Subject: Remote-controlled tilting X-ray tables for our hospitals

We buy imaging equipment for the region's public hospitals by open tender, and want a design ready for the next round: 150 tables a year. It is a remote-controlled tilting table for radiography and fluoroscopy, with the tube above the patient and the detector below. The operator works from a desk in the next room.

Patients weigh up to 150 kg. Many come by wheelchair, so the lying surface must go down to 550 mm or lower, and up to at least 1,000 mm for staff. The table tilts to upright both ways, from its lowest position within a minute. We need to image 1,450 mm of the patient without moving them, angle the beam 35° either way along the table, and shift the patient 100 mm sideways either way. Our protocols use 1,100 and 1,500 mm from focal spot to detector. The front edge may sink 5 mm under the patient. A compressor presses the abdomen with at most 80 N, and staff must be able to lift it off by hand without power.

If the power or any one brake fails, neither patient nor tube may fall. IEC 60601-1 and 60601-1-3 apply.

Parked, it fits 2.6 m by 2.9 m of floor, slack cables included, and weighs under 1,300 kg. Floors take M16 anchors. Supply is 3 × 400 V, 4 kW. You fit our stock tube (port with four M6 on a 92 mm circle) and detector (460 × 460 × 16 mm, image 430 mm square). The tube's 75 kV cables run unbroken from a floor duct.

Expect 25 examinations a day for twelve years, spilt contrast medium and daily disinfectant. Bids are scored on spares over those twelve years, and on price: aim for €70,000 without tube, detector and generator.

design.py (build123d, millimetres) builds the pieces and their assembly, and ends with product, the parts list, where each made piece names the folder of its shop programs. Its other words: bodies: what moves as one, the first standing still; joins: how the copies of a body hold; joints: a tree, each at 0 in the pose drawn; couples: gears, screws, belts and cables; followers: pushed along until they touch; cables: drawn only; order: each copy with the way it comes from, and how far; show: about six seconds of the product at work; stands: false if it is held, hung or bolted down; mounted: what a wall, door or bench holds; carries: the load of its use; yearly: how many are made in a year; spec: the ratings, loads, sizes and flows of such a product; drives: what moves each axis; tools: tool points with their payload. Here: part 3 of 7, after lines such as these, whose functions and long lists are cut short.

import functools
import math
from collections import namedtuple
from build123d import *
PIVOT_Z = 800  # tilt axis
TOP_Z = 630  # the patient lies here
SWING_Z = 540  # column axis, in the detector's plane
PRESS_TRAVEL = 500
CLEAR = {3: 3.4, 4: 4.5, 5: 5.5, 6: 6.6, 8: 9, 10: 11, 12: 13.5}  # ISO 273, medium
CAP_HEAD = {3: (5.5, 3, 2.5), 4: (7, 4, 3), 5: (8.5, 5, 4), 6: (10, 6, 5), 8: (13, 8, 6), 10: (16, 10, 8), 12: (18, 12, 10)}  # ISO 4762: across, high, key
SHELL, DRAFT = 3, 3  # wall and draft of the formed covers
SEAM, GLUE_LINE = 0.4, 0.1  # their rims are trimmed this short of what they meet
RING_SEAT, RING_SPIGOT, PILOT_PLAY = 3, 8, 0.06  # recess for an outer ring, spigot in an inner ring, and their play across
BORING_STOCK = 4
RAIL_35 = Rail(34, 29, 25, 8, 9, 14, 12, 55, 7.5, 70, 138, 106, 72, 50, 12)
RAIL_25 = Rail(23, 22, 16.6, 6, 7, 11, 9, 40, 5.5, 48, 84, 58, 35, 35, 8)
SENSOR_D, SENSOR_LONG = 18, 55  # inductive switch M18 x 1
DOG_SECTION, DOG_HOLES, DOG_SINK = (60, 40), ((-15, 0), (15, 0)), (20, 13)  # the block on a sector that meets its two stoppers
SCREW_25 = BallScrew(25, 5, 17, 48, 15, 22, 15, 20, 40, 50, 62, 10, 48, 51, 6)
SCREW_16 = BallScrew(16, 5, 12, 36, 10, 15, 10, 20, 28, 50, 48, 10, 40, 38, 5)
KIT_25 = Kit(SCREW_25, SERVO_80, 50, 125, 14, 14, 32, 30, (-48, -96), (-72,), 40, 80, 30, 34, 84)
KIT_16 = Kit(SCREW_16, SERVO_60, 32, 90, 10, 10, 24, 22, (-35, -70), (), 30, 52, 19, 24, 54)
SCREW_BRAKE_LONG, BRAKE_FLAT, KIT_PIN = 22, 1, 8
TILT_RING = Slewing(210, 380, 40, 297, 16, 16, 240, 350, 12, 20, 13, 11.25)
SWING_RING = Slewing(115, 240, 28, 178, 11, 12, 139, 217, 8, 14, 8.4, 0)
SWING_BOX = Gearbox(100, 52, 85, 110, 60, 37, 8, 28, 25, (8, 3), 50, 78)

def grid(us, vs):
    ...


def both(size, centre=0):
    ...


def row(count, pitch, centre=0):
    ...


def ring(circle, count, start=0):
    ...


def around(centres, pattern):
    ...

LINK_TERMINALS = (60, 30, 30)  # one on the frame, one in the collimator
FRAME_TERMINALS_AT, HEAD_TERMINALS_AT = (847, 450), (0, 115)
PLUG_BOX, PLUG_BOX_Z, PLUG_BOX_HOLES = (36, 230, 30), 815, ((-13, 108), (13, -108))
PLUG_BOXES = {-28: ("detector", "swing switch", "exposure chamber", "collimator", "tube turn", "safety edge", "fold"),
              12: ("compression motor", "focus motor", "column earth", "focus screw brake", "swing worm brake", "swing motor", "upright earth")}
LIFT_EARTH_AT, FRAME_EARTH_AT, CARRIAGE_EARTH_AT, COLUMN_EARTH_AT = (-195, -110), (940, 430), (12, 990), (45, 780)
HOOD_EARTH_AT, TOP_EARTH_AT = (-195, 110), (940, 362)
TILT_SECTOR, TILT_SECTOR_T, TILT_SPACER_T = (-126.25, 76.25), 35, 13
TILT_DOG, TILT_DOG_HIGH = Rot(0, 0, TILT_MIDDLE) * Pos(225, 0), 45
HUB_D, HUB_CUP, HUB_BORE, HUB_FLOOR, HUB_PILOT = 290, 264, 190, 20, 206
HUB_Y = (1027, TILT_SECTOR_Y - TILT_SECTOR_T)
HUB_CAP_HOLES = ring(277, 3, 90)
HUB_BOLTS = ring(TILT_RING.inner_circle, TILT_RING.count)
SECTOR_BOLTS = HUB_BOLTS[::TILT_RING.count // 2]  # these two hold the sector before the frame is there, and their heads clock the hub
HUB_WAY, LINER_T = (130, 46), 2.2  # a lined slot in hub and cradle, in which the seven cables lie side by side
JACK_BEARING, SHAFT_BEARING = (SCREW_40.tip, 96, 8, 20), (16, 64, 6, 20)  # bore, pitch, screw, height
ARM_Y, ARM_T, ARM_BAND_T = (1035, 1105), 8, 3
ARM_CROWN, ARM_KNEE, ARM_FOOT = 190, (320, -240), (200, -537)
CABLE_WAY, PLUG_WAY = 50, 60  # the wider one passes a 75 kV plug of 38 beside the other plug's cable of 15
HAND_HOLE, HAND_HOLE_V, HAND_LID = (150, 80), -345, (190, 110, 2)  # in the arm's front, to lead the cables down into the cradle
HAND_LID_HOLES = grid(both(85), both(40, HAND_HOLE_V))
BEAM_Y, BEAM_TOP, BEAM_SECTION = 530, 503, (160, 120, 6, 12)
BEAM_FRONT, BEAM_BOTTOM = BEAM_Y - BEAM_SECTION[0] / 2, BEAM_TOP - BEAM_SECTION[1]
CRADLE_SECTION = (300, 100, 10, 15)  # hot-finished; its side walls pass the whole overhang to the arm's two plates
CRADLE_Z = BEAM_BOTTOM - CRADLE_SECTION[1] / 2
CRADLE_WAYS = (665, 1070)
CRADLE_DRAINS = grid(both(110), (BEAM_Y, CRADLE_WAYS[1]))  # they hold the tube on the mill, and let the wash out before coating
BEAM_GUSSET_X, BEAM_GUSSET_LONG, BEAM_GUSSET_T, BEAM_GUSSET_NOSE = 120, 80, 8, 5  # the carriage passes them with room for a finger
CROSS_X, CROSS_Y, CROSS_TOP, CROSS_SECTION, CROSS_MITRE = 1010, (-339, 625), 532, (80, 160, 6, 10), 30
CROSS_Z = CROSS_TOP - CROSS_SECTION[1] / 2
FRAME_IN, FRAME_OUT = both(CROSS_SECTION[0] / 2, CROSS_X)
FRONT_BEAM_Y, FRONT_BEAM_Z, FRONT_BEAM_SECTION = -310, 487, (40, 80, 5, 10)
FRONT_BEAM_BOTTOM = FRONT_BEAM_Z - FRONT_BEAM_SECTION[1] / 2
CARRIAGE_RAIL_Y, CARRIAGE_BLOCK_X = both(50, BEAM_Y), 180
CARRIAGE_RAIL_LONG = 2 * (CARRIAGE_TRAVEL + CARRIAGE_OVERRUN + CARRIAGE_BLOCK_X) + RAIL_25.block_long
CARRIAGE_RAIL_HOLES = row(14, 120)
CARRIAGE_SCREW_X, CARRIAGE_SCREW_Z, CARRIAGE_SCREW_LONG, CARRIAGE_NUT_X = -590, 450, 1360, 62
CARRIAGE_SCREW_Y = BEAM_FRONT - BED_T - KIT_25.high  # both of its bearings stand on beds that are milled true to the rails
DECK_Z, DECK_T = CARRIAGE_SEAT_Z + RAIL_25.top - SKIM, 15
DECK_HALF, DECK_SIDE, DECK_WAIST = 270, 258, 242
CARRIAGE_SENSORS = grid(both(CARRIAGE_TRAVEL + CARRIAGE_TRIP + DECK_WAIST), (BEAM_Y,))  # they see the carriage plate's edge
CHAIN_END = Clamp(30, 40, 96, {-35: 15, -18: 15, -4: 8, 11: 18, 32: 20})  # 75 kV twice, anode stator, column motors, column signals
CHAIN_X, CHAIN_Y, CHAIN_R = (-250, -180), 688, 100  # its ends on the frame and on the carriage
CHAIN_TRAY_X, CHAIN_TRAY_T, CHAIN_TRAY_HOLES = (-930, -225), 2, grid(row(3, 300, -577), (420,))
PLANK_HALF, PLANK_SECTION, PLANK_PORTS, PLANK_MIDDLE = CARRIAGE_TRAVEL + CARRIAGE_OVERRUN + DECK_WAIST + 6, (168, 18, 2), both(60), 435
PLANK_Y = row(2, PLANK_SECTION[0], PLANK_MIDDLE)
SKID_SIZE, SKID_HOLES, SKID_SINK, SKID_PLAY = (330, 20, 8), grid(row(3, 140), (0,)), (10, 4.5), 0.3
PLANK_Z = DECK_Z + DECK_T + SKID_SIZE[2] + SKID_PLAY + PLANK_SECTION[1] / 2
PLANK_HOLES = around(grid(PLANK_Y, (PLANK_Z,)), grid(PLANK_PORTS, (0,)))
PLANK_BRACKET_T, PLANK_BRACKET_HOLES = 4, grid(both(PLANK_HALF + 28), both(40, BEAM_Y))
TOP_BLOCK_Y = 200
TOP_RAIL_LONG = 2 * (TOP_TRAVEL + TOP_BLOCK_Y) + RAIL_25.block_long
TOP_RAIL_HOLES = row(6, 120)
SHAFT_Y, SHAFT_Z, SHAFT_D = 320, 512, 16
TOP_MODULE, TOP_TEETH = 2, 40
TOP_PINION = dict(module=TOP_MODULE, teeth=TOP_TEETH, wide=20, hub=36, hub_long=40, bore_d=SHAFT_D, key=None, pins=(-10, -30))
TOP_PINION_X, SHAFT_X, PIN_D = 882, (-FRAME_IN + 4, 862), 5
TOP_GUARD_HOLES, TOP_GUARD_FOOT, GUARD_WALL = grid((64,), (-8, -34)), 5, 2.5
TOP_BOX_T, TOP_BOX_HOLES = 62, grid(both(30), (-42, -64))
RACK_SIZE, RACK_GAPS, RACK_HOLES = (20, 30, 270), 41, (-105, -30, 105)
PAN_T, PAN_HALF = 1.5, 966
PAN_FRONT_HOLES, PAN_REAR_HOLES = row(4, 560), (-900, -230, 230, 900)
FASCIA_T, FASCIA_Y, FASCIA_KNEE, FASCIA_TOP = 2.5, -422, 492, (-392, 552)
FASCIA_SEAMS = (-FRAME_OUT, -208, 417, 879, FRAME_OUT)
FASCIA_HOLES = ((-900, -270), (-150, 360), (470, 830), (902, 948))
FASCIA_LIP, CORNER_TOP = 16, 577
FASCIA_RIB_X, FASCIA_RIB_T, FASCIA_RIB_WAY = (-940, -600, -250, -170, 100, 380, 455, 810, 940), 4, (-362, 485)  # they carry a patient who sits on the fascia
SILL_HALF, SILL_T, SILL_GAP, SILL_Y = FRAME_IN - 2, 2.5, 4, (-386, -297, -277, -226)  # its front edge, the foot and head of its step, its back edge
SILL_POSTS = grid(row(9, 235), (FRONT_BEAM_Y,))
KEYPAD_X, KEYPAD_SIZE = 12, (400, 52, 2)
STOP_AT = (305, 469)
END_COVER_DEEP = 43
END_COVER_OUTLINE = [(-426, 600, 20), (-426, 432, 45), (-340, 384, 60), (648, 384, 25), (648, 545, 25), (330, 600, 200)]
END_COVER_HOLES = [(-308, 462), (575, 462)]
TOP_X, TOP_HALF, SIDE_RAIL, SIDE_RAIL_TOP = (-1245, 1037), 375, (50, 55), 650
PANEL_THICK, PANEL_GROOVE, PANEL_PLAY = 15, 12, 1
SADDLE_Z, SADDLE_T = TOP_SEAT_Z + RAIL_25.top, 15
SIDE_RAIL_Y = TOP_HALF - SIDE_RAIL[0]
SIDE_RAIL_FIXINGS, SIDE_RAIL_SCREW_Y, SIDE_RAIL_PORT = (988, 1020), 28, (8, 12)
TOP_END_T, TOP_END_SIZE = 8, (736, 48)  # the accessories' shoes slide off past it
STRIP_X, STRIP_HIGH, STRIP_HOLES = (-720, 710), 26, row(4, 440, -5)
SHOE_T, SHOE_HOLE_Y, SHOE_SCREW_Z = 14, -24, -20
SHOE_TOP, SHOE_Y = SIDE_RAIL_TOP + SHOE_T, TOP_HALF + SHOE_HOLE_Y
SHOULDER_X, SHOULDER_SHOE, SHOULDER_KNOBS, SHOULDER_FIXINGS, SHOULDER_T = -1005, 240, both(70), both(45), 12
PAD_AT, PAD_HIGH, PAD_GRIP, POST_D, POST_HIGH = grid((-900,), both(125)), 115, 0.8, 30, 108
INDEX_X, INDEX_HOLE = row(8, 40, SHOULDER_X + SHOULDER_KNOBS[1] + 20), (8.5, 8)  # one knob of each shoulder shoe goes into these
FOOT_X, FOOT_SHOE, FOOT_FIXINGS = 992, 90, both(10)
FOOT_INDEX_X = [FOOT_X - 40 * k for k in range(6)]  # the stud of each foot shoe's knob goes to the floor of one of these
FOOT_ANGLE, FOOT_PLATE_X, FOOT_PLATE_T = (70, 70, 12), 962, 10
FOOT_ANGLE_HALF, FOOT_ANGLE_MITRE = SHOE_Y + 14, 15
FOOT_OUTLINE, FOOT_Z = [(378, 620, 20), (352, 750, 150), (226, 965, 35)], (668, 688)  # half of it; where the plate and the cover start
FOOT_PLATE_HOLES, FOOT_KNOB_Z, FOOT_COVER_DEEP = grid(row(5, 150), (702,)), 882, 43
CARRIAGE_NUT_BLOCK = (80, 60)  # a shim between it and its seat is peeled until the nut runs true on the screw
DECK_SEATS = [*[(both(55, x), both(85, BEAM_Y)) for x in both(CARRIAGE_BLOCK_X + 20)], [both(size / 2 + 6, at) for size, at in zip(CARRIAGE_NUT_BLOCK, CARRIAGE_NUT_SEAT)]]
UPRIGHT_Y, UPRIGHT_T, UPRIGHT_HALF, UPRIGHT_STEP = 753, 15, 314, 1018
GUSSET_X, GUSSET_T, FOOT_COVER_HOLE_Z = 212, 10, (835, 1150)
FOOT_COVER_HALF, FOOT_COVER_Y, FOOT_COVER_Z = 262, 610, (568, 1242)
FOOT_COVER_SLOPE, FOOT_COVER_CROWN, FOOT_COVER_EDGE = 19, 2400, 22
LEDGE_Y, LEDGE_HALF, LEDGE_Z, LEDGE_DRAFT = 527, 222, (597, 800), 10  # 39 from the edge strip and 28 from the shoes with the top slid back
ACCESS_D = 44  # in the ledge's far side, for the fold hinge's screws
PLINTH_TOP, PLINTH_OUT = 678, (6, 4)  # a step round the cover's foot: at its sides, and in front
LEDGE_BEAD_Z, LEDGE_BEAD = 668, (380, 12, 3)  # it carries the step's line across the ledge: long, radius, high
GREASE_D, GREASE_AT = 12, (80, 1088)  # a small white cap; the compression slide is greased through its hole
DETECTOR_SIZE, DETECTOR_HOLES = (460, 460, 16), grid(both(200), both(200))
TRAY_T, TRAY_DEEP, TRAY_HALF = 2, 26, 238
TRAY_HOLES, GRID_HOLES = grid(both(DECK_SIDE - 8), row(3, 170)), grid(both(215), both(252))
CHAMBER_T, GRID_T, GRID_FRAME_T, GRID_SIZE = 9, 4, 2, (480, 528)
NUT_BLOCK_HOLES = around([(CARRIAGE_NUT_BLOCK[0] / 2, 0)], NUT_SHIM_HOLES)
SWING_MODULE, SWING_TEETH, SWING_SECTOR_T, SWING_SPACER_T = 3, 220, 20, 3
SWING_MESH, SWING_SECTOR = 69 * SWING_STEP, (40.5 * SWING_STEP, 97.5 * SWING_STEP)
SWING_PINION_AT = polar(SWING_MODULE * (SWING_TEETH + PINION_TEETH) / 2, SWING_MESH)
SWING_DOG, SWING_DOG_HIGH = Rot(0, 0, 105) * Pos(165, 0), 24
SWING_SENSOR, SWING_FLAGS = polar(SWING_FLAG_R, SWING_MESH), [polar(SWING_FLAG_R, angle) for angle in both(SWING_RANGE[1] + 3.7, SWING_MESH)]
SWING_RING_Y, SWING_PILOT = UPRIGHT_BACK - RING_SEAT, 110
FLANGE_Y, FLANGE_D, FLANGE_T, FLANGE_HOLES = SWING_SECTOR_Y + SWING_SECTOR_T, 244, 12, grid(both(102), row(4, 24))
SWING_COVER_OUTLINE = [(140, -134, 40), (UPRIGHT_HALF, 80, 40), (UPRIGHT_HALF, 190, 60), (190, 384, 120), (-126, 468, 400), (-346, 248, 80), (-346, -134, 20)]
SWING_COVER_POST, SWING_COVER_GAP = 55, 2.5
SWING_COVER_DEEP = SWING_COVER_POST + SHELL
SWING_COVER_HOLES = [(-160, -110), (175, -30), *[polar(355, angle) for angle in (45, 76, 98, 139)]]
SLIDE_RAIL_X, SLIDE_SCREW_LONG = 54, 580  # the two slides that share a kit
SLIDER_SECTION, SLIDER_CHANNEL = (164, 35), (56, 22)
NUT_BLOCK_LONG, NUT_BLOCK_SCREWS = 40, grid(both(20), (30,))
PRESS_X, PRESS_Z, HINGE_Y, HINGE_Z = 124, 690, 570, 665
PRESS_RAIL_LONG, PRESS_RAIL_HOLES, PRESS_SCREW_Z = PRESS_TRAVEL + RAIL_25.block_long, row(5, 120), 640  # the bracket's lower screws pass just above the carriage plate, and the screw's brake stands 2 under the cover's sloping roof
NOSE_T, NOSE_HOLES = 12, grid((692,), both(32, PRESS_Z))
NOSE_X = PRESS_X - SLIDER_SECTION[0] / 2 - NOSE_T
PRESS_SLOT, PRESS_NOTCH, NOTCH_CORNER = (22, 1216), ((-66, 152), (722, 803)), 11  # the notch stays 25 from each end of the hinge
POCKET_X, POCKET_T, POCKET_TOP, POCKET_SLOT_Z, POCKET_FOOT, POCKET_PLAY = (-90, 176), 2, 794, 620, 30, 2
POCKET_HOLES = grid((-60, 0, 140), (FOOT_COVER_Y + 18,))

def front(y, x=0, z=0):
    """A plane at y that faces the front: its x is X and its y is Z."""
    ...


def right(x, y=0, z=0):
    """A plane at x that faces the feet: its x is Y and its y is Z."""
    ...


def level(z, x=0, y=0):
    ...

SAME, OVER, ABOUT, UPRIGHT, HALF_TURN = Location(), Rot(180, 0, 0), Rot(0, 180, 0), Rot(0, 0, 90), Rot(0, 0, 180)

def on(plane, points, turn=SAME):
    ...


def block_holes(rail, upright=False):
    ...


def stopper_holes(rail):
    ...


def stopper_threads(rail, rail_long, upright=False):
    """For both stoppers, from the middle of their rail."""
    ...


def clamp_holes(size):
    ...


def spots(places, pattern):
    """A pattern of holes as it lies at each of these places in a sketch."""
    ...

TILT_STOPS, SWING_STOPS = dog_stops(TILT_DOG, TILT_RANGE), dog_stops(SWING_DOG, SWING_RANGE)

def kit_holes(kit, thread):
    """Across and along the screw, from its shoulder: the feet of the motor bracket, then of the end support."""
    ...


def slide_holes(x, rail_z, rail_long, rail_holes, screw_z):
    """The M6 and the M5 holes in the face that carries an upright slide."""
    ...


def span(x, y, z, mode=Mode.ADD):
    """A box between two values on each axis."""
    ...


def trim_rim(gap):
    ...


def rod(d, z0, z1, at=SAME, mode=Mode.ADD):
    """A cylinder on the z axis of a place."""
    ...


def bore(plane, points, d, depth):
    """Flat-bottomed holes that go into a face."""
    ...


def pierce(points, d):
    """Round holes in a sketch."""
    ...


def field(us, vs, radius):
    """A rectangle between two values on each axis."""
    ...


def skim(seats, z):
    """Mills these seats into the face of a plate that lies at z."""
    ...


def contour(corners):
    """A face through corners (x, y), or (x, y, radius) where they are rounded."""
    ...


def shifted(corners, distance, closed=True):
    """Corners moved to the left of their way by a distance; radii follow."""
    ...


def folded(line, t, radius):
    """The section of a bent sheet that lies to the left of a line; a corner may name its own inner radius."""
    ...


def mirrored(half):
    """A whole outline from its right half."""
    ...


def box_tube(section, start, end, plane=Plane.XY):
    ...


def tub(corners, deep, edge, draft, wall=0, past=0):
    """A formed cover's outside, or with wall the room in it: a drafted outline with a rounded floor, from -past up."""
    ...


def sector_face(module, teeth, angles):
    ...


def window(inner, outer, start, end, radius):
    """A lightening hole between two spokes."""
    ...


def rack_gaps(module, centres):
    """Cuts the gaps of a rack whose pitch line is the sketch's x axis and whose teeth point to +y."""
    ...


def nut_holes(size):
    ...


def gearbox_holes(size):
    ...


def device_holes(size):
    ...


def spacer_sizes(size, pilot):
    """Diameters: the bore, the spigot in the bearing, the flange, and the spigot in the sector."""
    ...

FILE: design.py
def ring_spacer(size, thick, pilot):
    """Centres the sector on the bearing's inner ring, and keeps it off the outer one."""
    inner, low, flange, high = (d / 2 for d in spacer_sizes(size, pilot))
    top = thick + RING_SPIGOT
    with BuildPart() as spacer:
        with BuildSketch(Plane.XZ):
            add(contour([(inner, -RING_SPIGOT), (low - 1, -RING_SPIGOT), (low, 1 - RING_SPIGOT), (low, 0), (flange, 0), (flange, thick), (high, thick), (high, top - 1), (high - 1, top), (inner, top)]))
        revolve(axis=Axis.Z)
        bore(level(thick), ring(size.inner_circle, size.count), CLEAR[size.screw], thick)
    return spacer.part


def make_tilt_spacer():
    return ring_spacer(TILT_RING, TILT_SPACER_T, HUB_PILOT)


def make_swing_spacer():
    return ring_spacer(SWING_RING, SWING_SPACER_T, SWING_PILOT)


def stop_dog(high):
    with BuildPart() as dog:
        span(both(DOG_SECTION[0] / 2), both(DOG_SECTION[1] / 2), (0, high))
        with Locations(*on(level(high), DOG_HOLES)):
            CounterBoreHole(CLEAR[12] / 2, DOG_SINK[0] / 2, DOG_SINK[1])
    return dog.part


def make_tilt_dog():
    return stop_dog(TILT_DOG_HIGH)


def make_swing_dog():
    return stop_dog(SWING_DOG_HIGH)


def make_swing_sector(rim=sector_face, stock=0):
    with BuildPart() as sector:
        with BuildSketch():
            add(rim(SWING_MODULE, SWING_TEETH, SWING_SECTOR))
            Circle(FLANGE_D / 2)
            add([window(215, 295, start, start + 36, 14) for start in both(21.5, SWING_MESH - 18)], mode=Mode.SUBTRACT)
            pierce([(0, 0)], SWING_PILOT - stock)
            pierce(ring(SWING_RING.inner_circle, SWING_RING.count), CLEAR[SWING_RING.screw])
            pierce(FLANGE_HOLES + SWING_FLAGS + spots([SWING_DOG], DOG_HOLES), 12)
        extrude(amount=SWING_SECTOR_T)
    return sector.part


def make_rack():
    wide, high, long = RACK_SIZE
    with BuildPart() as rack:
        with BuildSketch():
            with Locations((0, TOP_MODULE - high / 2)):
                Rectangle(long, high)
            rack_gaps(TOP_MODULE, row(RACK_GAPS, math.pi * TOP_MODULE))
        extrude(amount=wide / 2, both=True)
        bore(front(TOP_MODULE - high), grid(RACK_HOLES, (0,)), 5, 14)
    return rack.part


# ---- Tilting frame
HUB_LONG, HUB_SPIGOT, HUB_PILOT_PLAY = HUB_Y[1] - HUB_Y[0], 8, 0.04


def make_hub():
    with BuildPart() as hub:
        with BuildSketch(Plane.XZ):
            pilot = HUB_PILOT / 2 - HUB_PILOT_PLAY
            add(contour([(HUB_BORE / 2, -HUB_SPIGOT), (pilot - 1, -HUB_SPIGOT), (pilot, 1 - HUB_SPIGOT), (pilot, 0), (HUB_D / 2 - 1, 0), (HUB_D / 2, 1), (HUB_D / 2, HUB_LONG),
                         (HUB_CUP / 2, HUB_LONG), (HUB_CUP / 2, HUB_FLOOR), (HUB_BORE / 2, HUB_FLOOR)]))
        revolve(axis=Axis.Z)
        bore(level(HUB_FLOOR), HUB_BOLTS, CLEAR[TILT_RING.screw], HUB_FLOOR)
        bore(level(HUB_FLOOR), SECTOR_BOLTS, CAP_HEAD[TILT_RING.screw][0] + 1, HUB_FLOOR)
        bore(level(HUB_LONG), HUB_CAP_HOLES, 5, 14)
        with BuildSketch(Plane.XZ):
            with Locations((0, HUB_Y[1] - CRADLE_WAYS[1])):
                SlotOverall(*HUB_WAY)
        extrude(amount=HUB_D / 2, mode=Mode.SUBTRACT)
    return hub.part


def make_hub_cap():
    with BuildPart() as cap:
        with BuildSketch():
            Circle(HUB_D / 2)
            pierce(HUB_CAP_HOLES, CLEAR[5])
        extrude(amount=2)
    return cap.part


def arm_outline():
    """From the foot over the knee to a crown that is concentric with the hub."""
    lean = math.atan2(ARM_KNEE[1], ARM_KNEE[0]) + math.acos(ARM_CROWN / math.hypot(*ARM_KNEE))
    return mirrored([(*ARM_FOOT, 15), (*ARM_KNEE, 60), (0, ARM_CROWN / math.sin(lean), ARM_CROWN)])


def make_arm_back():
    with BuildPart() as plate:
        with BuildSketch():
            add(contour(arm_outline()))
            pierce([(0, 0)], HUB_D + 0.4)
        extrude(amount=ARM_T)
    return plate.part


def make_arm_front():
    with BuildPart() as plate:
        add(make_arm_back())
        with BuildSketch():
            with Locations((0, CRADLE_Z - PIVOT_Z)):
                RectangleRounded(CRADLE_SECTION[0] + 0.4, CRADLE_SECTION[1] + 0.4, CRADLE_SECTION[3])
            with Locations((0, HAND_HOLE_V)):
                SlotOverall(*HAND_HOLE)
            with Locations(*HAND_LID_HOLES):
                Circle(5 / 2)
        extrude(amount=ARM_T, mode=Mode.SUBTRACT)
    return plate.part

def make_arm_lid():
    with BuildPart() as lid:
        with BuildSketch():
            with Locations((0, HAND_HOLE_V)):
                RectangleRounded(*HAND_LID[:2], 10)
            pierce(HAND_LID_HOLES, CLEAR[5])
        extrude(amount=HAND_LID[2])
    return lid.part


def make_arm_band():
    with BuildPart() as band:
        with BuildSketch():
            add(folded([(x, y, radius - ARM_BAND_T) for x, y, radius in shifted(arm_outline(), 8)], ARM_BAND_T, 3))
        extrude(amount=ARM_Y[1] - ARM_Y[0] - 2 * ARM_T)
    return band.part


CRADLE_Y = (BEAM_FRONT + 8, ARM_Y[1] - ARM_T)


def make_cradle():
    with BuildPart() as cradle:
        add(box_tube(CRADLE_SECTION, -CRADLE_Y[1], -CRADLE_Y[0], Plane.XZ))
        bore(level(CRADLE_SECTION[1] / 2), [(0, CRADLE_WAYS[0])], PLUG_WAY, CRADLE_SECTION[2])
        with BuildSketch(level(CRADLE_SECTION[1] / 2, y=CRADLE_WAYS[1])):
            SlotOverall(*HUB_WAY)
        extrude(amount=-CRADLE_SECTION[2], mode=Mode.SUBTRACT)
        bore(right(CRADLE_SECTION[2] - CRADLE_SECTION[0] / 2), [(CHAIN_Y, 0)], PLUG_WAY, CRADLE_SECTION[2])
        bore(level(CRADLE_SECTION[1] / 2), CRADLE_DRAINS, CLEAR[6], CRADLE_SECTION[1])
    return cradle.part


def make_cradle_end():
    with BuildPart() as end:
        with BuildSketch():
            RectangleRounded(CRADLE_SECTION[0] - 6, CRADLE_SECTION[1] - 6, CRADLE_SECTION[3] - 3)
        extrude(amount=4)
    return end.part


def make_beam_gusset():
    """Stands on the cradle behind the rear beam, and keeps that tube's section square under the overhang."""
    long, nose, high = BEAM_GUSSET_LONG, BEAM_GUSSET_NOSE, BEAM_SECTION[1] - BEAM_SECTION[3]
    with BuildPart() as gusset:
        with BuildSketch():
            add(contour([(0, 0), (long, 0), (long, nose), (nose, high), (0, high)]))
        extrude(amount=BEAM_GUSSET_T)
    return gusset.part


BEAM_Z = (BEAM_TOP + BEAM_BOTTOM) / 2
PAN_SCREW_Y, PAN_SCREW_Z = BEAM_FRONT + 28, 472
BEAM_WAYS, BEAM_WAY = (-940, 900), 30


def make_rear_beam():
    deep, high, wall, _ = BEAM_SECTION
    top, face = level(high / 2, y=-BEAM_Y), front(-deep / 2, CARRIAGE_SCREW_X, CARRIAGE_SCREW_Z - BEAM_Z)
    with BuildPart() as beam:
        add(box_tube(BEAM_SECTION, -FRAME_IN, FRAME_IN, Plane.YZ))
        bore(top, grid(CARRIAGE_RAIL_HOLES, CARRIAGE_RAIL_Y) + around(grid((0,), CARRIAGE_RAIL_Y), stopper_threads(RAIL_25, CARRIAGE_RAIL_LONG)), CLEAR[6], wall)
        bore(top, PLANK_BRACKET_HOLES, 6, wall)
        bore(top, CARRIAGE_SENSORS, SENSOR_D, wall)
        bore(face, [(along, across) for across, along in sum(kit_holes(KIT_25, CARRIAGE_SCREW_LONG), [])], CLEAR[SCREW_25.screw], wall)
        bore(face, grid(KIT_25.pins, both(KIT_25.foot_x)), CLEAR[KIT_PIN], wall)
        bore(front(deep / 2 - wall, z=-BEAM_Z), CHAIN_TRAY_HOLES, 5, wall)
        bore(level(wall - high / 2, y=-BEAM_Y), grid(PAN_REAR_HOLES, (PAN_SCREW_Y,)), 5, wall)
        bore(front(-deep / 2), grid(BEAM_WAYS, (0,)), BEAM_WAY, wall)
        bore(front(-deep / 2, z=-BEAM_Z), [FRAME_EARTH_AT, *around([FRAME_TERMINALS_AT], device_holes(LINK_TERMINALS))], 4, wall)
        bore(front(deep / 2 - wall), [(0, 0)], CABLE_WAY, wall)
    return beam.part


def cross_arm(side, inner_holes):
    """side: 1 at the feet, -1 at the head."""
    wide, high, wall, _ = CROSS_SECTION
    lean = high / 2 * math.tan(math.radians(CROSS_MITRE))
    with BuildPart() as arm:
        add(box_tube(CROSS_SECTION, -CROSS_Y[1], lean - CROSS_Y[0], Plane.XZ))
        with BuildSketch(Plane.YZ):
            add(contour([(CROSS_Y[0] - lean, high / 2), (CROSS_Y[0] - lean, -high / 2), (CROSS_Y[0] + lean, -high / 2)]))
        extrude(amount=wide, both=True, mode=Mode.SUBTRACT)
        bore(level(high / 2), grid((0,), TOP_RAIL_HOLES) + stopper_threads(RAIL_25, TOP_RAIL_LONG, True), CLEAR[6], wall)
        bore(right(side * (wide - wall) / 2 + wall / 2, z=-CROSS_Z), END_COVER_HOLES, 6, wall)
        inner = right(-side * (wide - wall) / 2 + wall / 2, SHAFT_Y, SHAFT_Z - CROSS_Z)
        bore(inner, inner_holes, 6, wall)
        bore(inner, [(side * y, z) for y, z in TOP_GUARD_HOLES], 5, wall)
    return arm.part


SHAFT_BEARING_HOLES = grid(both(SHAFT_BEARING[1] / 2), (0,))


def make_foot_arm():
    return cross_arm(1, TOP_BOX_HOLES)


def make_head_arm():
    return cross_arm(-1, SHAFT_BEARING_HOLES)


def make_front_beam():
    deep, high, wall, _ = FRONT_BEAM_SECTION
    with BuildPart() as beam:
        add(box_tube(FRONT_BEAM_SECTION, -FRAME_IN, FRAME_IN, Plane.YZ))
        bore(level(wall - high / 2), grid(sum(FASCIA_HOLES, ()), (0,)), 5, wall)
        bore(level(high / 2, y=-FRONT_BEAM_Y), SILL_POSTS, 6, wall)
        bore(front(deep / 2 - wall), grid(PAN_FRONT_HOLES, (PAN_SCREW_Z - FRONT_BEAM_Z,)), 5, wall)
    return beam.part


def make_cross_shaft():
    with BuildPart() as shaft:
        rod(SHAFT_D, *SHAFT_X, right(0))
        bore(level(SHAFT_D / 2), grid([x for pin in TOP_PINION["pins"] for x in both(TOP_PINION_X + pin) if x < SHAFT_X[1]], (0,)), PIN_D, SHAFT_D)
    return shaft.part


def make_top_guard():
    """A cup over pinion and hub, open toward the rack; a leg ties it to the cross arm."""
    tips, hub, end, arm = TOP_MODULE * (TOP_TEETH + 2) + 3, TOP_PINION["hub"] + 6, -TOP_PINION["hub_long"] - 2, FRAME_IN - TOP_PINION_X
    rim = TOP_PINION["wide"] + 4
    with BuildPart() as guard:
        rod(tips + 2 * GUARD_WALL, -2 - GUARD_WALL, rim)
        rod(hub + 2 * GUARD_WALL, end - GUARD_WALL, 0)
        span((tips / 2 - 2, tips / 2 + 6), (-44, 2), (-2 - GUARD_WALL, rim))
        span((tips / 2, tips / 2 + 6), (-44, 2), (rim, arm))
        span((tips / 2, 74), (-44, 2), (arm - TOP_GUARD_FOOT, arm))
        rod(tips, -2, rim, mode=Mode.SUBTRACT)
        rod(hub, end, 0, mode=Mode.SUBTRACT)
        rod(SHAFT_D + 4, end - GUARD_WALL, end, mode=Mode.SUBTRACT)
        span(both(tips), (TOP_MODULE * (TOP_TEETH / 2 - 1) - 3, tips), (-2, rim), Mode.SUBTRACT)
        bore(front(-hub), grid((0,), TOP_PINION["pins"]), PIN_D + 2, 2 * hub)  # for the pin punch
        bore(level(arm), TOP_GUARD_HOLES, CLEAR[5], TOP_GUARD_FOOT)
    return guard.part


CHAIN_FLOOR = DECK_Z - CHAIN_END.high - 2 * CHAIN_R


def make_chain_tray():
    back, rim, low = BEAM_FRONT + BEAM_SECTION[0], CHAIN_Y + CHAIN_END.pitch / 2 + 14, CHAIN_FLOOR - CHAIN_TRAY_T
    with BuildPart() as tray:
        with BuildSketch(Plane.YZ.offset(CHAIN_TRAY_X[0])):
            add(folded([(back, CHAIN_TRAY_HOLES[0][1] + 20), (back, low), (rim, low), (rim, low + 40)], CHAIN_TRAY_T, 2))
        extrude(amount=CHAIN_TRAY_X[1] - CHAIN_TRAY_X[0])
        bore(front(back), CHAIN_TRAY_HOLES, CLEAR[5], CHAIN_TRAY_T)
        bore(level(CHAIN_FLOOR, CHAIN_X[0], CHAIN_Y), clamp_holes(CHAIN_END), CLEAR[5], CHAIN_TRAY_T)
    return tray.part


def plank_section():
    """The outline and its four hollows; the two thick webs take the end screws."""
    (wide, high, wall), port = PLANK_SECTION, PLANK_PORTS[1]
    cell = lambda y0, y1, half, radius: [(y0, -half, radius), (y1, -half, radius), (y1, half, radius), (y0, half, radius)]
    hollows = [cell(side * y0, side * y1, high / 2 - wall, 1) for side in (-1, 1) for y0, y1 in ((wall / 2, port - 4), (port + 4, wide / 2 - wall))]
    return [cell(-wide / 2, wide / 2, high / 2, 1.5), *hollows]


def make_plank():
    outline, *hollows = plank_section()
    with BuildPart() as plank:
        with BuildSketch(Plane.YZ):
            add(contour(outline))
            add([contour(hollow) for hollow in hollows], mode=Mode.SUBTRACT)
        extrude(amount=PLANK_HALF, both=True)
        for x in (20 - PLANK_HALF, PLANK_HALF):
            bore(right(x), grid(PLANK_PORTS, (0,)), 5, 20)
    return plank.part


def make_foot_plank_bracket():
    (near, far), root, top, back = both(60, BEAM_Y), BEAM_TOP + 22, PLANK_Z + PLANK_SECTION[1] / 2, PLANK_Y[1] + PLANK_SECTION[0] / 2
    with BuildPart() as bracket:
        with BuildSketch(Plane.XZ.offset(-far)):
            add(folded([(PLANK_HALF, root), (PLANK_HALF, BEAM_TOP), (PLANK_HALF + 42, BEAM_TOP)], PLANK_BRACKET_T, PLANK_BRACKET_T))
        extrude(amount=far - near)
        with BuildSketch(Plane.YZ.offset(PLANK_HALF)):
            add(contour([(near, root), (far, root), (far, top - 40, 10), (back, top - 22, 10), (back, top, 3), (DECK_HALF + 5, top, 3), (DECK_HALF + 5, top - 30, 10), (near, root + 15, 10)]))
        extrude(amount=PLANK_BRACKET_T)
        bore(right(PLANK_HALF + PLANK_BRACKET_T), PLANK_HOLES, CLEAR[5], PLANK_BRACKET_T)
        bore(level(BEAM_TOP + PLANK_BRACKET_T), PLANK_BRACKET_HOLES, CLEAR[6], PLANK_BRACKET_T)
    return bracket.part


def make_head_plank_bracket():
    with BuildPart() as bracket:
        add(make_foot_plank_bracket())
        mirror(about=Plane.YZ, mode=Mode.REPLACE)
    return bracket.part


PAN_FRONT = FRONT_BEAM_Y + FRONT_BEAM_SECTION[0] / 2 + PAN_T


def make_belly_pan():
    with BuildPart() as pan:
        with BuildSketch(Plane.YZ):
            add(folded([(PAN_SCREW_Y + 14, BEAM_BOTTOM), (300, BEAM_BOTTOM), (PAN_FRONT, FRONT_BEAM_BOTTOM - 3), (PAN_FRONT, PAN_SCREW_Z + 12)], PAN_T, 2))
        extrude(amount=PAN_HALF, both=True)
        span(both(CRADLE_SECTION[0] / 2 + 8), (BEAM_FRONT, BEAM_Y), both(5, BEAM_BOTTOM), Mode.SUBTRACT)
        bore(level(BEAM_BOTTOM), grid(PAN_REAR_HOLES, (PAN_SCREW_Y,)), CLEAR[5], PAN_T)
        bore(front(PAN_FRONT - PAN_T), grid(PAN_FRONT_HOLES, (PAN_SCREW_Z,)), CLEAR[5], PAN_T)
    return pan.part


FASCIA_BOTTOM = FRONT_BEAM_BOTTOM - FASCIA_T
FASCIA_LINE = [FASCIA_TOP, (FASCIA_Y, FASCIA_KNEE, 6), (FASCIA_Y, FASCIA_BOTTOM)]
KEYPAD_PLANE = Pos(KEYPAD_X, (FASCIA_Y + FASCIA_TOP[0]) / 2, (FASCIA_KNEE + FASCIA_TOP[1]) / 2) * Rot(math.degrees(math.atan2(FASCIA_TOP[1] - FASCIA_KNEE, FASCIA_TOP[0] - FASCIA_Y)), 0, 0)


def fascia(number):
    """One length of the front cover, between two seams."""
    start, end = FASCIA_SEAMS[number] + 1.5, FASCIA_SEAMS[number + 1] - 1.5
    with BuildPart() as cover:
        with BuildSketch(Plane.YZ.offset(start)):
            add(folded([(FASCIA_TOP[0] + FASCIA_LIP, FASCIA_TOP[1]), *FASCIA_LINE, (FRONT_BEAM_Y + 14, FASCIA_BOTTOM)], FASCIA_T, 3))
        extrude(amount=end - start)
        bore(level(FRONT_BEAM_BOTTOM), grid(FASCIA_HOLES[number], (FRONT_BEAM_Y,)), CLEAR[5], FASCIA_T)
        for x in both(CROSS_X):  # passes the cross arms
            span(both(CROSS_SECTION[0] / 2 + 6, x), (CROSS_Y[0], 0), both(5, FASCIA_BOTTOM), Mode.SUBTRACT)
    return cover.part


def make_head_fascia():
    return fascia(0)


def make_keypad_fascia():
    with BuildPart() as cover:
        add(fascia(1))
        bore(front(FASCIA_Y), [STOP_AT], 22.3, FASCIA_T)  # IEC 60947-5-1, 22 mm
        bore(KEYPAD_PLANE, [(170, 0)], 16, FASCIA_T)  # the keypad's lead
    return cover.part


def make_foot_fascia():
    return fascia(2)


def make_corner_fascia():
    return fascia(3)


def make_corner_flap():
    """Hides the top's guide. It folds away under a finger, and leaves 28 between the fascia and the saddle that passes over it."""
    with BuildPart() as flap:
        with BuildSketch(Plane.YZ):
            add(folded([(0, CORNER_TOP - FASCIA_TOP[1]), (0, 0), (FASCIA_LIP - 2, 0)], 2, 1))
        extrude(amount=(FASCIA_SEAMS[4] - FASCIA_SEAMS[3]) / 2 - 1.5, both=True)
    return flap.part


def make_front_sill():
    low, high, (edge, foot, head, back) = FASCIA_TOP[1], SIDE_RAIL_TOP - SIDE_RAIL[1] - SILL_GAP - SILL_T, SILL_Y
    with BuildPart() as sill:
        with BuildSketch(Plane.YZ):
            add(folded([(edge, low), (foot, low), (head, high), (back, high)], SILL_T, 3))
        extrude(amount=SILL_HALF, both=True)
        span((FASCIA_SEAMS[3], FRAME_OUT), (FASCIA_Y, FASCIA_TOP[0] + FASCIA_LIP - 1), both(5, low), Mode.SUBTRACT)  # passes the corner flap
        bore(level(low + SILL_T), SILL_POSTS, CLEAR[6], SILL_T)
    return sill.part


def make_fascia_rib():
    beam, lip, face = FRONT_BEAM_Y - FRONT_BEAM_SECTION[0] / 2, FASCIA_TOP[1] - FASCIA_T, FASCIA_Y + FASCIA_T + 1
    low, high = both(FRONT_BEAM_SECTION[1] / 2 - FRONT_BEAM_SECTION[3], FRONT_BEAM_Z)
    with BuildPart() as rib:
        with BuildSketch():
            add(contour([(beam, low), (beam, high), (FASCIA_TOP[0] + FASCIA_LIP + 2, lip, 3), (FASCIA_TOP[0] + 3, lip, 4), (face, FASCIA_KNEE - 1, 6), (face, low, 4)]))
            pierce([FASCIA_RIB_WAY], 34)
        extrude(amount=FASCIA_RIB_T)
    return rib.part


def make_head_end_cover():
    bottom = CROSS_TOP - CROSS_SECTION[1]
    with BuildPart() as cover:
        with BuildSketch():
            add(contour([(*FASCIA_TOP, 4), (FASCIA_Y, FASCIA_KNEE, 8), (FASCIA_Y, FASCIA_BOTTOM, 4), (CROSS_Y[0] + 6, FASCIA_BOTTOM, 10), (CROSS_Y[0] + 44, bottom, 10), (CROSS_Y[1], bottom, 6), (CROSS_Y[1], FASCIA_TOP[1], 6)]))
            pierce(END_COVER_HOLES, CLEAR[6])
        extrude(amount=2)
    return cover.part


def end_cover_body(wall=0, past=0):
    return tub(END_COVER_OUTLINE, END_COVER_DEEP - SEAM, 14, DRAFT, wall, past)


def make_foot_end_cover():
    with BuildPart() as cover:
        add(end_cover_body())
        add(end_cover_body(SHELL, 5), mode=Mode.SUBTRACT)
        bore(level(END_COVER_DEEP - SEAM), END_COVER_HOLES, CLEAR[6], SHELL)
    return cover.part


# ---- Table top
SIDE_RAIL_Z = SIDE_RAIL_TOP - SIDE_RAIL[1]
SIDE_RAIL_HOLES = grid([side * x for side in (-1, 1) for x in SIDE_RAIL_FIXINGS], both(SIDE_RAIL_Y + SIDE_RAIL_SCREW_Y))
STRIP_SCREW_Y = TOP_HALF - SIDE_RAIL[0] / 2
TOP_END_HOLES = grid(both(SIDE_RAIL_Y + SIDE_RAIL_PORT[0]), (SIDE_RAIL_Z + SIDE_RAIL_PORT[1],))
RACK_X = TOP_PINION_X + RACK_SIZE[0] / 2


def make_saddle():
    wing = TOP_PINION_X - 2 - CROSS_X
    with BuildPart() as saddle:
        with BuildSketch():
            add(contour([(-35, -TOP_HALF, 4), (35, -TOP_HALF, 4), (35, TOP_HALF, 4), (wing + 30, TOP_HALF, 8), (wing + 30, SHAFT_Y + 135, 5), (wing, SHAFT_Y + 135, 5), (wing, SHAFT_Y - 135, 8), (-35, 120, 30)]))
            pierce(around(grid((0,), both(TOP_BLOCK_Y)), block_holes(RAIL_25)), CLEAR[6])
            pierce([(x - CROSS_X, y) for x, y in SIDE_RAIL_HOLES if x > 0], 8)
            pierce(around([(RACK_X - CROSS_X, SHAFT_Y)], grid((0,), RACK_HOLES)), CLEAR[5])
            pierce(around([(-CROSS_X, 0)], [TOP_EARTH_AT]), 4)
        extrude(amount=SADDLE_T)
    return saddle.part


def side_rail_section(side):
    """The outline and the hollow, outward from the inner face: a groove for the panel, and one for the accessories. side: 1 at the rear, -1 in front."""
    (wide, high), low, top = SIDE_RAIL, TOP_Z - PANEL_THICK - SIDE_RAIL_Z, TOP_Z + PANEL_PLAY - SIDE_RAIL_Z
    outline = [(0, 0, 1), (wide, 0, 2), (wide, 8), (wide - 6, 8), (wide - 6, 16), (wide, 16), (wide, high, 2), (0, high, 2), (0, top), (PANEL_GROOVE, top), (PANEL_GROOVE, low), (0, low)]
    hollow = [(17, 6, 2), (39, 6, 2), (39, high - 6, 2), (5, high - 6, 2), (5, top + 5, 2), (17, top + 5, 2)]
    return [[(side * corner[0], *corner[1:]) for corner in corners] for corners in (outline, hollow)]


def side_rail(side):
    outline, hollow = side_rail_section(side)
    fixings = [(x, side * SIDE_RAIL_SCREW_Y) for x, y in SIDE_RAIL_HOLES if y > 0]
    with BuildPart() as rail:
        with BuildSketch(Plane.YZ.offset(TOP_X[0])):
            add(contour(outline))
            add(contour(hollow), mode=Mode.SUBTRACT)
        extrude(amount=TOP_X[1] - TOP_X[0])
        bore(level(SIDE_RAIL[1]), fixings, 14, 10)  # the screw's head and its driver pass the top wall
        bore(level(6), fixings, CLEAR[8], 6)
        bore(level(SIDE_RAIL[1]), grid(STRIP_HOLES, (side * SIDE_RAIL[0] / 2,)), 5, 6)
        bore(front(side * SIDE_RAIL[0]) * (ABOUT if side > 0 else SAME), [(-side * x, SIDE_RAIL[1] + SHOE_SCREW_Z) for x in INDEX_X + FOOT_INDEX_X], *INDEX_HOLE)
        for x in (TOP_X[0] + 16, TOP_X[1]):
            bore(right(x), [(side * SIDE_RAIL_PORT[0], SIDE_RAIL_PORT[1])], 5, 16)
    return rail.part


def make_rear_side_rail():
    return side_rail(1)


def make_front_side_rail():
    return side_rail(-1)


def make_table_panel():
    """Carbon skins of 1 on a rigid foam core: it takes as much of the rays as 0.8 of aluminium, and sinks 2 under a kneeling patient, 4.5 at its free end."""
    with BuildPart() as panel:
        with BuildSketch():
            RectangleRounded(TOP_X[1] - TOP_X[0] - 0.6, 2 * (SIDE_RAIL_Y + PANEL_GROOVE) - 0.6, 3)
        extrude(amount=PANEL_THICK)
    return panel.part


def make_top_end_plate():
    with BuildPart() as plate:
        with BuildSketch():
            with Locations((0, SIDE_RAIL_Z + TOP_END_SIZE[1] / 2)):
                RectangleRounded(*TOP_END_SIZE, 4)
            pierce(TOP_END_HOLES, CLEAR[5])
        extrude(amount=TOP_END_T)
    return plate.part


# The accessories are sketched from the rear side rail's outer top corner.
def strip_section():
    return [(0.3, -24), (3, -24), (3, STRIP_HIGH, 8), (-48, STRIP_HIGH, 8), (-48, 0), (0.3, 0)], [(-45, 3, 1), (0, 3, 1), (0, STRIP_HIGH - 3, 5), (-45, STRIP_HIGH - 3, 5)]


def make_edge_strip():
    outline, hollow = strip_section()
    holes = [(x - sum(STRIP_X) / 2, STRIP_SCREW_Y - TOP_HALF) for x in STRIP_HOLES]
    with BuildPart() as strip:
        with BuildSketch(Plane.YZ):
            add(contour(outline))
            add(contour(hollow), mode=Mode.SUBTRACT)
        extrude(amount=(STRIP_X[1] - STRIP_X[0]) / 2, both=True)
        bore(level(STRIP_HIGH), holes, 11, 5)
        bore(level(3), holes, CLEAR[5], 3)
    return strip.part


SHOE_PLAY = 1  # for the scatter of both extrusions, and the powder coat
LIP = [(SHOE_PLAY, -39.8), (-4.8, -39.8), (-4.8, -46.2)]  # runs in the side rail's groove
CLAMP_LONG, CLAMP_SCREW_Z = 56, -32
CLAMP_SECTION = [(-56, 6, 2), (-48, 6), (-48, STRIP_HIGH, 2), (3.3, STRIP_HIGH, 2), (3.3, -24.3), (SHOE_PLAY, -24.3), *LIP, (12, LIP[-1][1], 4), (12, STRIP_HIGH + 9, 10), (-56, STRIP_HIGH + 9, 10)]


def make_strip_clamp():
    with BuildPart() as clamp:
        with BuildSketch(Plane.YZ):
            add(contour(CLAMP_SECTION))
        extrude(amount=CLAMP_LONG / 2, both=True)
        bore(front(0), [(0, CLAMP_SCREW_Z)], 6, 12)
    return clamp.part


SHOE_SECTION = [(-58, -6, 1), (-SIDE_RAIL[0], -6), (-SIDE_RAIL[0], 0), (SHOE_PLAY, 0), *LIP, (SHOE_T, LIP[-1][1], 3), (SHOE_T, SHOE_T, 5), (-58, SHOE_T, 3)]


def shoe(long, fixings, knobs):
    with BuildPart() as clamp:
        with BuildSketch(Plane.YZ):
            add(contour(SHOE_SECTION))
        extrude(amount=long / 2, both=True)
        bore(level(SHOE_T), grid(fixings, (SHOE_HOLE_Y,)), 8, SHOE_T)
        bore(front(0), grid(knobs, (SHOE_SCREW_Z,)), 8, SHOE_T)
    return clamp.part


def make_shoulder_shoe():
    return shoe(SHOULDER_SHOE, SHOULDER_FIXINGS, SHOULDER_KNOBS)


def make_foot_shoe():
    return shoe(FOOT_SHOE, FOOT_FIXINGS, (0,))


def make_shoulder_bar():
    tongue = PAD_AT[0][0] + 32 - SHOULDER_X
    with BuildPart() as bar:
        with BuildSketch():
            half = [(tongue, 175, 25), (70, 230, 30), (70, TOP_HALF + 10, 15), (-115, TOP_HALF + 10, 25)]
            add(contour(half + [(x, -y, radius) for x, y, radius in reversed(half)]))
            pierce(grid(SHOULDER_FIXINGS, both(SHOE_Y)) + around([(-SHOULDER_X, 0)], PAD_AT), CLEAR[8])
        extrude(amount=SHOULDER_T)
    return bar.part


def make_shoulder_post():
    with BuildPart() as post:
        rod(POST_D, 0, POST_HIGH)
        chamfer(post.edges().filter_by(GeomType.CIRCLE), 1)
        for end in (level(POST_HIGH), OVER):
            bore(end, [(0, 0)], 8, 20)
    return post.part


def make_shoulder_pad():
    with BuildPart() as pad:
        add(tub([(-24, -44, 18), (52, -54, 14), (36, 0, 70), (52, 54, 14), (-24, 44, 18)], PAD_HIGH, 9, 1.5))
        rod(POST_D - PAD_GRIP, 0, POST_HIGH, mode=Mode.SUBTRACT)
        rod(CLEAR[8], 0, PAD_HIGH, mode=Mode.SUBTRACT)
    return pad.part


def make_foot_angle():
    wide, high, wall = FOOT_ANGLE
    with BuildPart() as angle:
        span((0, wide), both(FOOT_ANGLE_HALF), (0, wall))
        span((0, wall), both(FOOT_ANGLE_HALF), (0, high))
        with BuildSketch(Plane.YZ):
            add(contour(mirrored([(FOOT_ANGLE_HALF, 0), (FOOT_ANGLE_HALF - high * math.tan(math.radians(FOOT_ANGLE_MITRE)), high)])))
        extrude(amount=wide, mode=Mode.INTERSECT)
        bore(level(wall, FOOT_X - FOOT_PLATE_X), grid(FOOT_FIXINGS, both(SHOE_Y)), CLEAR[8], wall)
        bore(right(wall, z=-SHOE_TOP), FOOT_PLATE_HOLES, CLEAR[8], wall)
    return angle.part


def make_foot_plate():
    with BuildPart() as plate:
        with BuildSketch():
            add(contour(mirrored(FOOT_OUTLINE)))
            with Locations((0, FOOT_Z[0])):
                Rectangle(1000, 200, align=(Align.CENTER, Align.MAX), mode=Mode.SUBTRACT)
            pierce(FOOT_PLATE_HOLES, 8)
            pierce([(0, FOOT_KNOB_Z)], 6)
        extrude(amount=FOOT_PLATE_T)
    return plate.part


def footboard_body(wall=0, past=0):
    return tub(mirrored(FOOT_OUTLINE), FOOT_COVER_DEEP, 14, DRAFT, wall, past)


def make_footboard_cover():
    with BuildPart() as cover:
        add(footboard_body())
        add(footboard_body(SHELL, 5), mode=Mode.SUBTRACT)
        trim_rim(GLUE_LINE)
        span(both(500), (500, FOOT_Z[1]), (-1, 50), Mode.SUBTRACT)
        bore(level(FOOT_COVER_DEEP), [(0, FOOT_KNOB_Z)], CLEAR[6], SHELL)
    return cover.part


# ---- Imaging carriage
CARRIAGE_BLOCKS = grid(both(CARRIAGE_BLOCK_X), CARRIAGE_RAIL_Y)
CARRIAGE_NUT_HOLES = around([(CARRIAGE_NUT_X, CARRIAGE_SCREW_Y)], NUT_BLOCK_HOLES)
SKIDS = on(SAME, grid(both(DECK_WAIST - SKID_SIZE[1] / 2), (PLANK_MIDDLE,)), UPRIGHT)


def carriage_plate_blank():
    """Rides on the rear beam, and reaches forward as a frame round the beam of rays."""
    with BuildPart() as plate:
        with BuildSketch():
            flank = [(DECK_WAIST, UPRIGHT_Y), (DECK_WAIST, DECK_HALF, 8), (DECK_SIDE, DECK_HALF, 6), (DECK_SIDE, -DECK_HALF, 10)]
            add(contour([*mirrored(flank), (-100, UPRIGHT_Y), (-100, 650, 15), (162, 650, 15), (162, UPRIGHT_Y)]))
            RectangleRounded(*DETECTOR_SIZE[:2], 10, mode=Mode.SUBTRACT)
            with Locations((-85, 365)):
                RectangleRounded(220, 130, 20, mode=Mode.SUBTRACT)
            with Locations((0, BEAM_Y)):
                RectangleRounded(270, 120, 20, mode=Mode.SUBTRACT)
            pierce(around(CARRIAGE_BLOCKS, block_holes(RAIL_25)), CLEAR[6])
            pierce(CARRIAGE_NUT_HOLES, CLEAR[8])
            pierce(TRAY_HOLES + POCKET_HOLES + spots(SKIDS, SKID_HOLES), 5)
            pierce(around([(CHAIN_X[1], CHAIN_Y)], clamp_holes(CHAIN_END)), CLEAR[5])
            pierce(GRID_HOLES, 4)
        extrude(amount=DECK_T)
    return plate.part


def make_carriage_plate():
    with BuildPart() as plate:
        add(carriage_plate_blank())
        skim(DECK_SEATS, 0)
    return plate.part


def make_plank_skid():
    """Carries a plank that the patient leans on, 3.6 above the highest screw head."""
    long, wide, high = SKID_SIZE
    with BuildPart() as skid:
        span(both(long / 2), both(wide / 2), (0, high))
        with Locations(*on(level(high), SKID_HOLES)):
            CounterBoreHole(CLEAR[5] / 2, SKID_SINK[0] / 2, SKID_SINK[1])
    return skid.part


PRESS_RAIL_Z = PRESS_Z + PRESS_TRAVEL / 2
PRESS_SEATS = [((PRESS_X - SLIDE_RAIL_X - RAIL_25.wide / 2, PRESS_X + 79), both(PRESS_RAIL_LONG / 2 + 28, PRESS_RAIL_Z - SWING_Z)),
               (both(35, PRESS_X), both(KIT_16.long / 2 + 6, PRESS_SCREW_Z - KIT_16.long / 2 - SWING_Z))]
FOOT_COVER_DEEP_Y = UPRIGHT_Y - FOOT_COVER_Y

def upright_blank():
    crown = FOOT_COVER_Z[1] - SWING_Z + FOOT_COVER_DEEP_Y * math.tan(math.radians(FOOT_COVER_SLOPE))
    step = UPRIGHT_STEP - SWING_Z
    rails, feet = slide_holes(PRESS_X, PRESS_RAIL_Z, PRESS_RAIL_LONG, PRESS_RAIL_HOLES, PRESS_SCREW_Z)
    with BuildPart() as plate:
        with BuildSketch():
            add(contour(SWING_COVER_OUTLINE))
            add(contour(mirrored([(UPRIGHT_HALF, 120), (UPRIGHT_HALF, step, 15), (FOOT_COVER_HALF, step, 12), (FOOT_COVER_HALF, crown - 16, FOOT_COVER_EDGE), (0, crown + 4, FOOT_COVER_CROWN)])))
            Circle(SWING_RING.track / 2 + SWING_RING.roller / 2, mode=Mode.SUBTRACT)
            pierce(ring(SWING_RING.outer_circle, SWING_RING.count), SWING_RING.screw)
            pierce(spots(SWING_STOPS, stopper_holes(RAIL_35)), 8)
            pierce([SWING_SENSOR], SENSOR_D)
            pierce([SWING_PINION_AT], SWING_BOX.spigot - BORING_STOCK)
            pierce(around([SWING_PINION_AT], gearbox_holes(SWING_BOX)), CLEAR[SWING_BOX.screw])
            pierce(around([(0, -SWING_Z)], rails) + SWING_COVER_HOLES, 6)
            pierce(around([(0, -SWING_Z)], feet), 5)
            pierce(around([(0, -SWING_Z)], [CARRIAGE_EARTH_AT, *around(grid(PLUG_BOXES, (PLUG_BOX_Z,)), PLUG_BOX_HOLES)]), 4)
        extrude(amount=UPRIGHT_T)
    return plate.part


def make_upright():
    with BuildPart() as plate:
        add(upright_blank())
        skim(PRESS_SEATS, UPRIGHT_T)
        bore(OVER, [(0, 0)], SWING_RING.outer + PILOT_PLAY, RING_SEAT)
        bore(level(UPRIGHT_T), [SWING_PINION_AT], SWING_BOX.spigot, UPRIGHT_T)
    return plate.part


def swing_cover_body(wall=0, past=0):
    """Seen from behind, from the swing axis."""
    return tub([(-x, z, radius) for x, z, radius in reversed(SWING_COVER_OUTLINE)], SWING_COVER_DEEP - SEAM, 6, DRAFT, wall, past)


def swing_cover(side):
    """side: 1 toward the feet, -1 toward the head. Each half comes off sideways with the column in place."""
    face = level(SWING_COVER_DEEP - SEAM)
    with BuildPart() as cover:
        add(swing_cover_body())
        add(swing_cover_body(SHELL, 5), mode=Mode.SUBTRACT)
        bore(face, [(0, 0)], FLANGE_D + 2 * SWING_COVER_GAP, SHELL)
        bore(face, [(-x, z) for x, z in SWING_COVER_HOLES], CLEAR[6], SHELL)
        span((-side * SEAM, side * 500), both(500), (-1, 100), Mode.SUBTRACT)
    return cover.part


def make_head_swing_cover():
    return swing_cover(-1)


def make_foot_swing_cover():
    return swing_cover(1)


def make_gusset():
    """Stiffens the upright; its two fingers take the foot cover's screws."""
    foot, tip, (low, high) = DECK_Z + DECK_T, FOOT_COVER_Y + SHELL, FOOT_COVER_HOLE_Z
    with BuildPart() as gusset:
        with BuildSketch():
            add(contour([(630, foot), (UPRIGHT_Y, foot), (UPRIGHT_Y, high + 16), (tip, high + 16), (tip, high - 12), (725, high - 24, 15), (705, low + 30, 15), (tip, low + 12), (tip, low - 12), (680, low - 30, 15)]))
        extrude(amount=GUSSET_T)
        bore(right(tip + 15), grid(FOOT_COVER_HOLE_Z, (GUSSET_T / 2,)), 5, 15)
    return gusset.part


def nut_block(size, x, y, long):
    with BuildPart() as block:
        span(x, y, (0, long))
        Hole(size.nut / 2 + 0.2)
        bore(OVER, nut_holes(size), size.screw, 16)
    return block.part


def make_carriage_nut_block():
    top = DECK_Z - CARRIAGE_SCREW_Z
    with BuildPart() as block:
        add(nut_block(SCREW_25, (-30, top), both(CARRIAGE_NUT_BLOCK[1] / 2), CARRIAGE_NUT_BLOCK[0]))
        bore(right(top), [(across, along) for along, across in NUT_BLOCK_HOLES], 8, 22)
    return block.part


NUT_BLOCK_TOP = RAIL_25.top + SLIDER_CHANNEL[1] - KIT_16.high


def make_slide_nut_block():
    with BuildPart() as block:
        add(nut_block(SCREW_16, both(26), (-22, NUT_BLOCK_TOP), NUT_BLOCK_LONG))
        bore(front(NUT_BLOCK_TOP - 17), NUT_BLOCK_SCREWS, 6, 17)
    return block.part


def make_receptor_tray():
    with BuildPart() as tray:
        with BuildSketch(Plane.XZ):
            low = -TRAY_DEEP
            add(folded([(-DECK_SIDE, -TRAY_T), (-TRAY_HALF, -TRAY_T), (-TRAY_HALF, low), (TRAY_HALF, low), (TRAY_HALF, -TRAY_T), (DECK_SIDE, -TRAY_T)], TRAY_T, 2))
        extrude(amount=TRAY_HALF, both=True)
        bore(SAME, TRAY_HOLES, CLEAR[5], TRAY_T)
        bore(level(TRAY_T - TRAY_DEEP), DETECTOR_HOLES, CLEAR[5], TRAY_T)
    return tray.part


def make_grid_frame():
    with BuildPart() as frame:
        with BuildSketch():
            RectangleRounded(*GRID_SIZE, 4)
            RectangleRounded(440, 440, 10, mode=Mode.SUBTRACT)
            pierce(GRID_HOLES, CLEAR[4])
        extrude(amount=GRID_FRAME_T)
    return frame.part


def foot_cover_body(wall=0, past=0):
    """From the upright's face and the swing axis: a crowned box on a plinth, and the ledge that hides the folded arm's hinge."""
    deep, top, slope = FOOT_COVER_DEEP_Y, FOOT_COVER_Z[1] - SWING_Z, math.tan(math.radians(DRAFT))
    roof = Pos(0, top, deep) * Rot(FOOT_COVER_SLOPE, 0, 0) * Pos(0, -FOOT_COVER_CROWN) * Rot(0, 0, -90)
    with BuildPart() as box:
        with BuildSketch(Plane.XY.offset(-past)):
            with Locations((0, -20 - past * slope + wall)):
                Rectangle(2 * (FOOT_COVER_HALF - wall + past * slope), 900, align=(Align.CENTER, Align.MIN))
        extrude(amount=deep - wall + past, taper=DRAFT)
        rod(2 * (FOOT_COVER_CROWN - wall), -1500, 1500, roof, Mode.INTERSECT)
        fillet([edge for edge in box.edges() if edge.center().Z > 1 - past], FOOT_COVER_EDGE - wall)
        plinth = mirrored([(FOOT_COVER_HALF + PLINTH_OUT[0], z, 32) for z in (-30, PLINTH_TOP - SWING_Z)])
        add(tub(plinth, deep + PLINTH_OUT[1], FOOT_COVER_EDGE, DRAFT, wall, past))
        ledge = mirrored([(LEDGE_HALF, z - SWING_Z, 45) for z in LEDGE_Z])
        add(Pos(0, 0, deep - 8) * tub(ledge, FOOT_COVER_Y - LEDGE_Y + 8, 16, LEDGE_DRAFT, wall))
        long, radius, high = LEDGE_BEAD
        bead = Pos(0, LEDGE_BEAD_Z - SWING_Z, UPRIGHT_Y - LEDGE_Y + high - radius) * Rot(0, 90, 0)
        rod(2 * (radius - wall), *both(long / 2 - radius), bead)
        with Locations(*[bead * level(end) for end in both(long / 2 - radius)]):
            Sphere(radius - wall)
    return box.part


def press_opening():
    """The slot for the compression nose, and the notch in the ledge by which the hinge comes out."""
    (wide, top), ((x0, x1), (z0, z1)), x = PRESS_SLOT, PRESS_NOTCH, NOSE_X + NOSE_T / 2
    notch = [(*corner, NOTCH_CORNER) for corner in ((x0, z1), (x0, z0), (x1, z0), (x1, z1))]
    corners = [*notch, (x + wide / 2, z1, 3), (x + wide / 2, top, wide / 2), (x - wide / 2, top, wide / 2), (x - wide / 2, z1, 3)]
    return [(x, z - SWING_Z, radius) for x, z, radius in corners]


FOOT_COVER_HOLES = grid(both(GUSSET_X + GUSSET_T / 2), [z - SWING_Z for z in FOOT_COVER_HOLE_Z])
ACCESS = Pos((FOOT_COVER_Y + 8 - HINGE_Y) * math.tan(math.radians(LEDGE_DRAFT)) - LEDGE_HALF, HINGE_Z - SWING_Z, UPRIGHT_Y - HINGE_Y) * Rot(0, LEDGE_DRAFT - 90, 0)


def make_foot_cover():
    with BuildPart() as cover:
        add(foot_cover_body())
        add(foot_cover_body(SHELL, 5), mode=Mode.SUBTRACT)
        trim_rim(SEAM)
        span(both(300), (-50, FOOT_COVER_Z[0] - SWING_Z), (-1, 300), Mode.SUBTRACT)
        with BuildSketch(Plane.XY.offset(FOOT_COVER_DEEP_Y - 6)):
            add(contour(press_opening()))
        extrude(amount=100, mode=Mode.SUBTRACT)
        bore(level(FOOT_COVER_DEEP_Y), FOOT_COVER_HOLES, CLEAR[5], SHELL)
        bore(level(FOOT_COVER_DEEP_Y, y=-SWING_Z), [GREASE_AT], GREASE_D, SHELL)
        rod(ACCESS_D, -2 * SHELL, 1, ACCESS, Mode.SUBTRACT)
    return cover.part


def make_pocket_wall():
    """Carries the foot cover's face on down behind the hinge, so that no edge meets the rising hinge and no hand reaches the slide."""
    foot, (wide, top) = DECK_Z + DECK_T, PRESS_SLOT
    with BuildPart() as wall:
        with BuildSketch(Plane.YZ.offset(POCKET_X[0])):
            add(folded([(FOOT_COVER_Y, POCKET_TOP), (FOOT_COVER_Y, foot), (FOOT_COVER_Y + POCKET_FOOT, foot)], POCKET_T, POCKET_T))
        extrude(amount=POCKET_X[1] - POCKET_X[0])
        with BuildSketch(Plane.XZ.offset(-FOOT_COVER_Y)):
            add(field(*[(low + POCKET_PLAY, high - POCKET_PLAY) for low, high in PRESS_NOTCH], NOTCH_CORNER - POCKET_PLAY))
        extrude(amount=-POCKET_T)
        with BuildSketch(Plane.XZ.offset(-FOOT_COVER_Y)):
            add(field(both(wide / 2, NOSE_X + NOSE_T / 2), (POCKET_SLOT_Z, top), 8))
        extrude(amount=-POCKET_T, mode=Mode.SUBTRACT)
        bore(level(foot + POCKET_T), POCKET_HOLES, CLEAR[5], POCKET_T)
    return wall.part
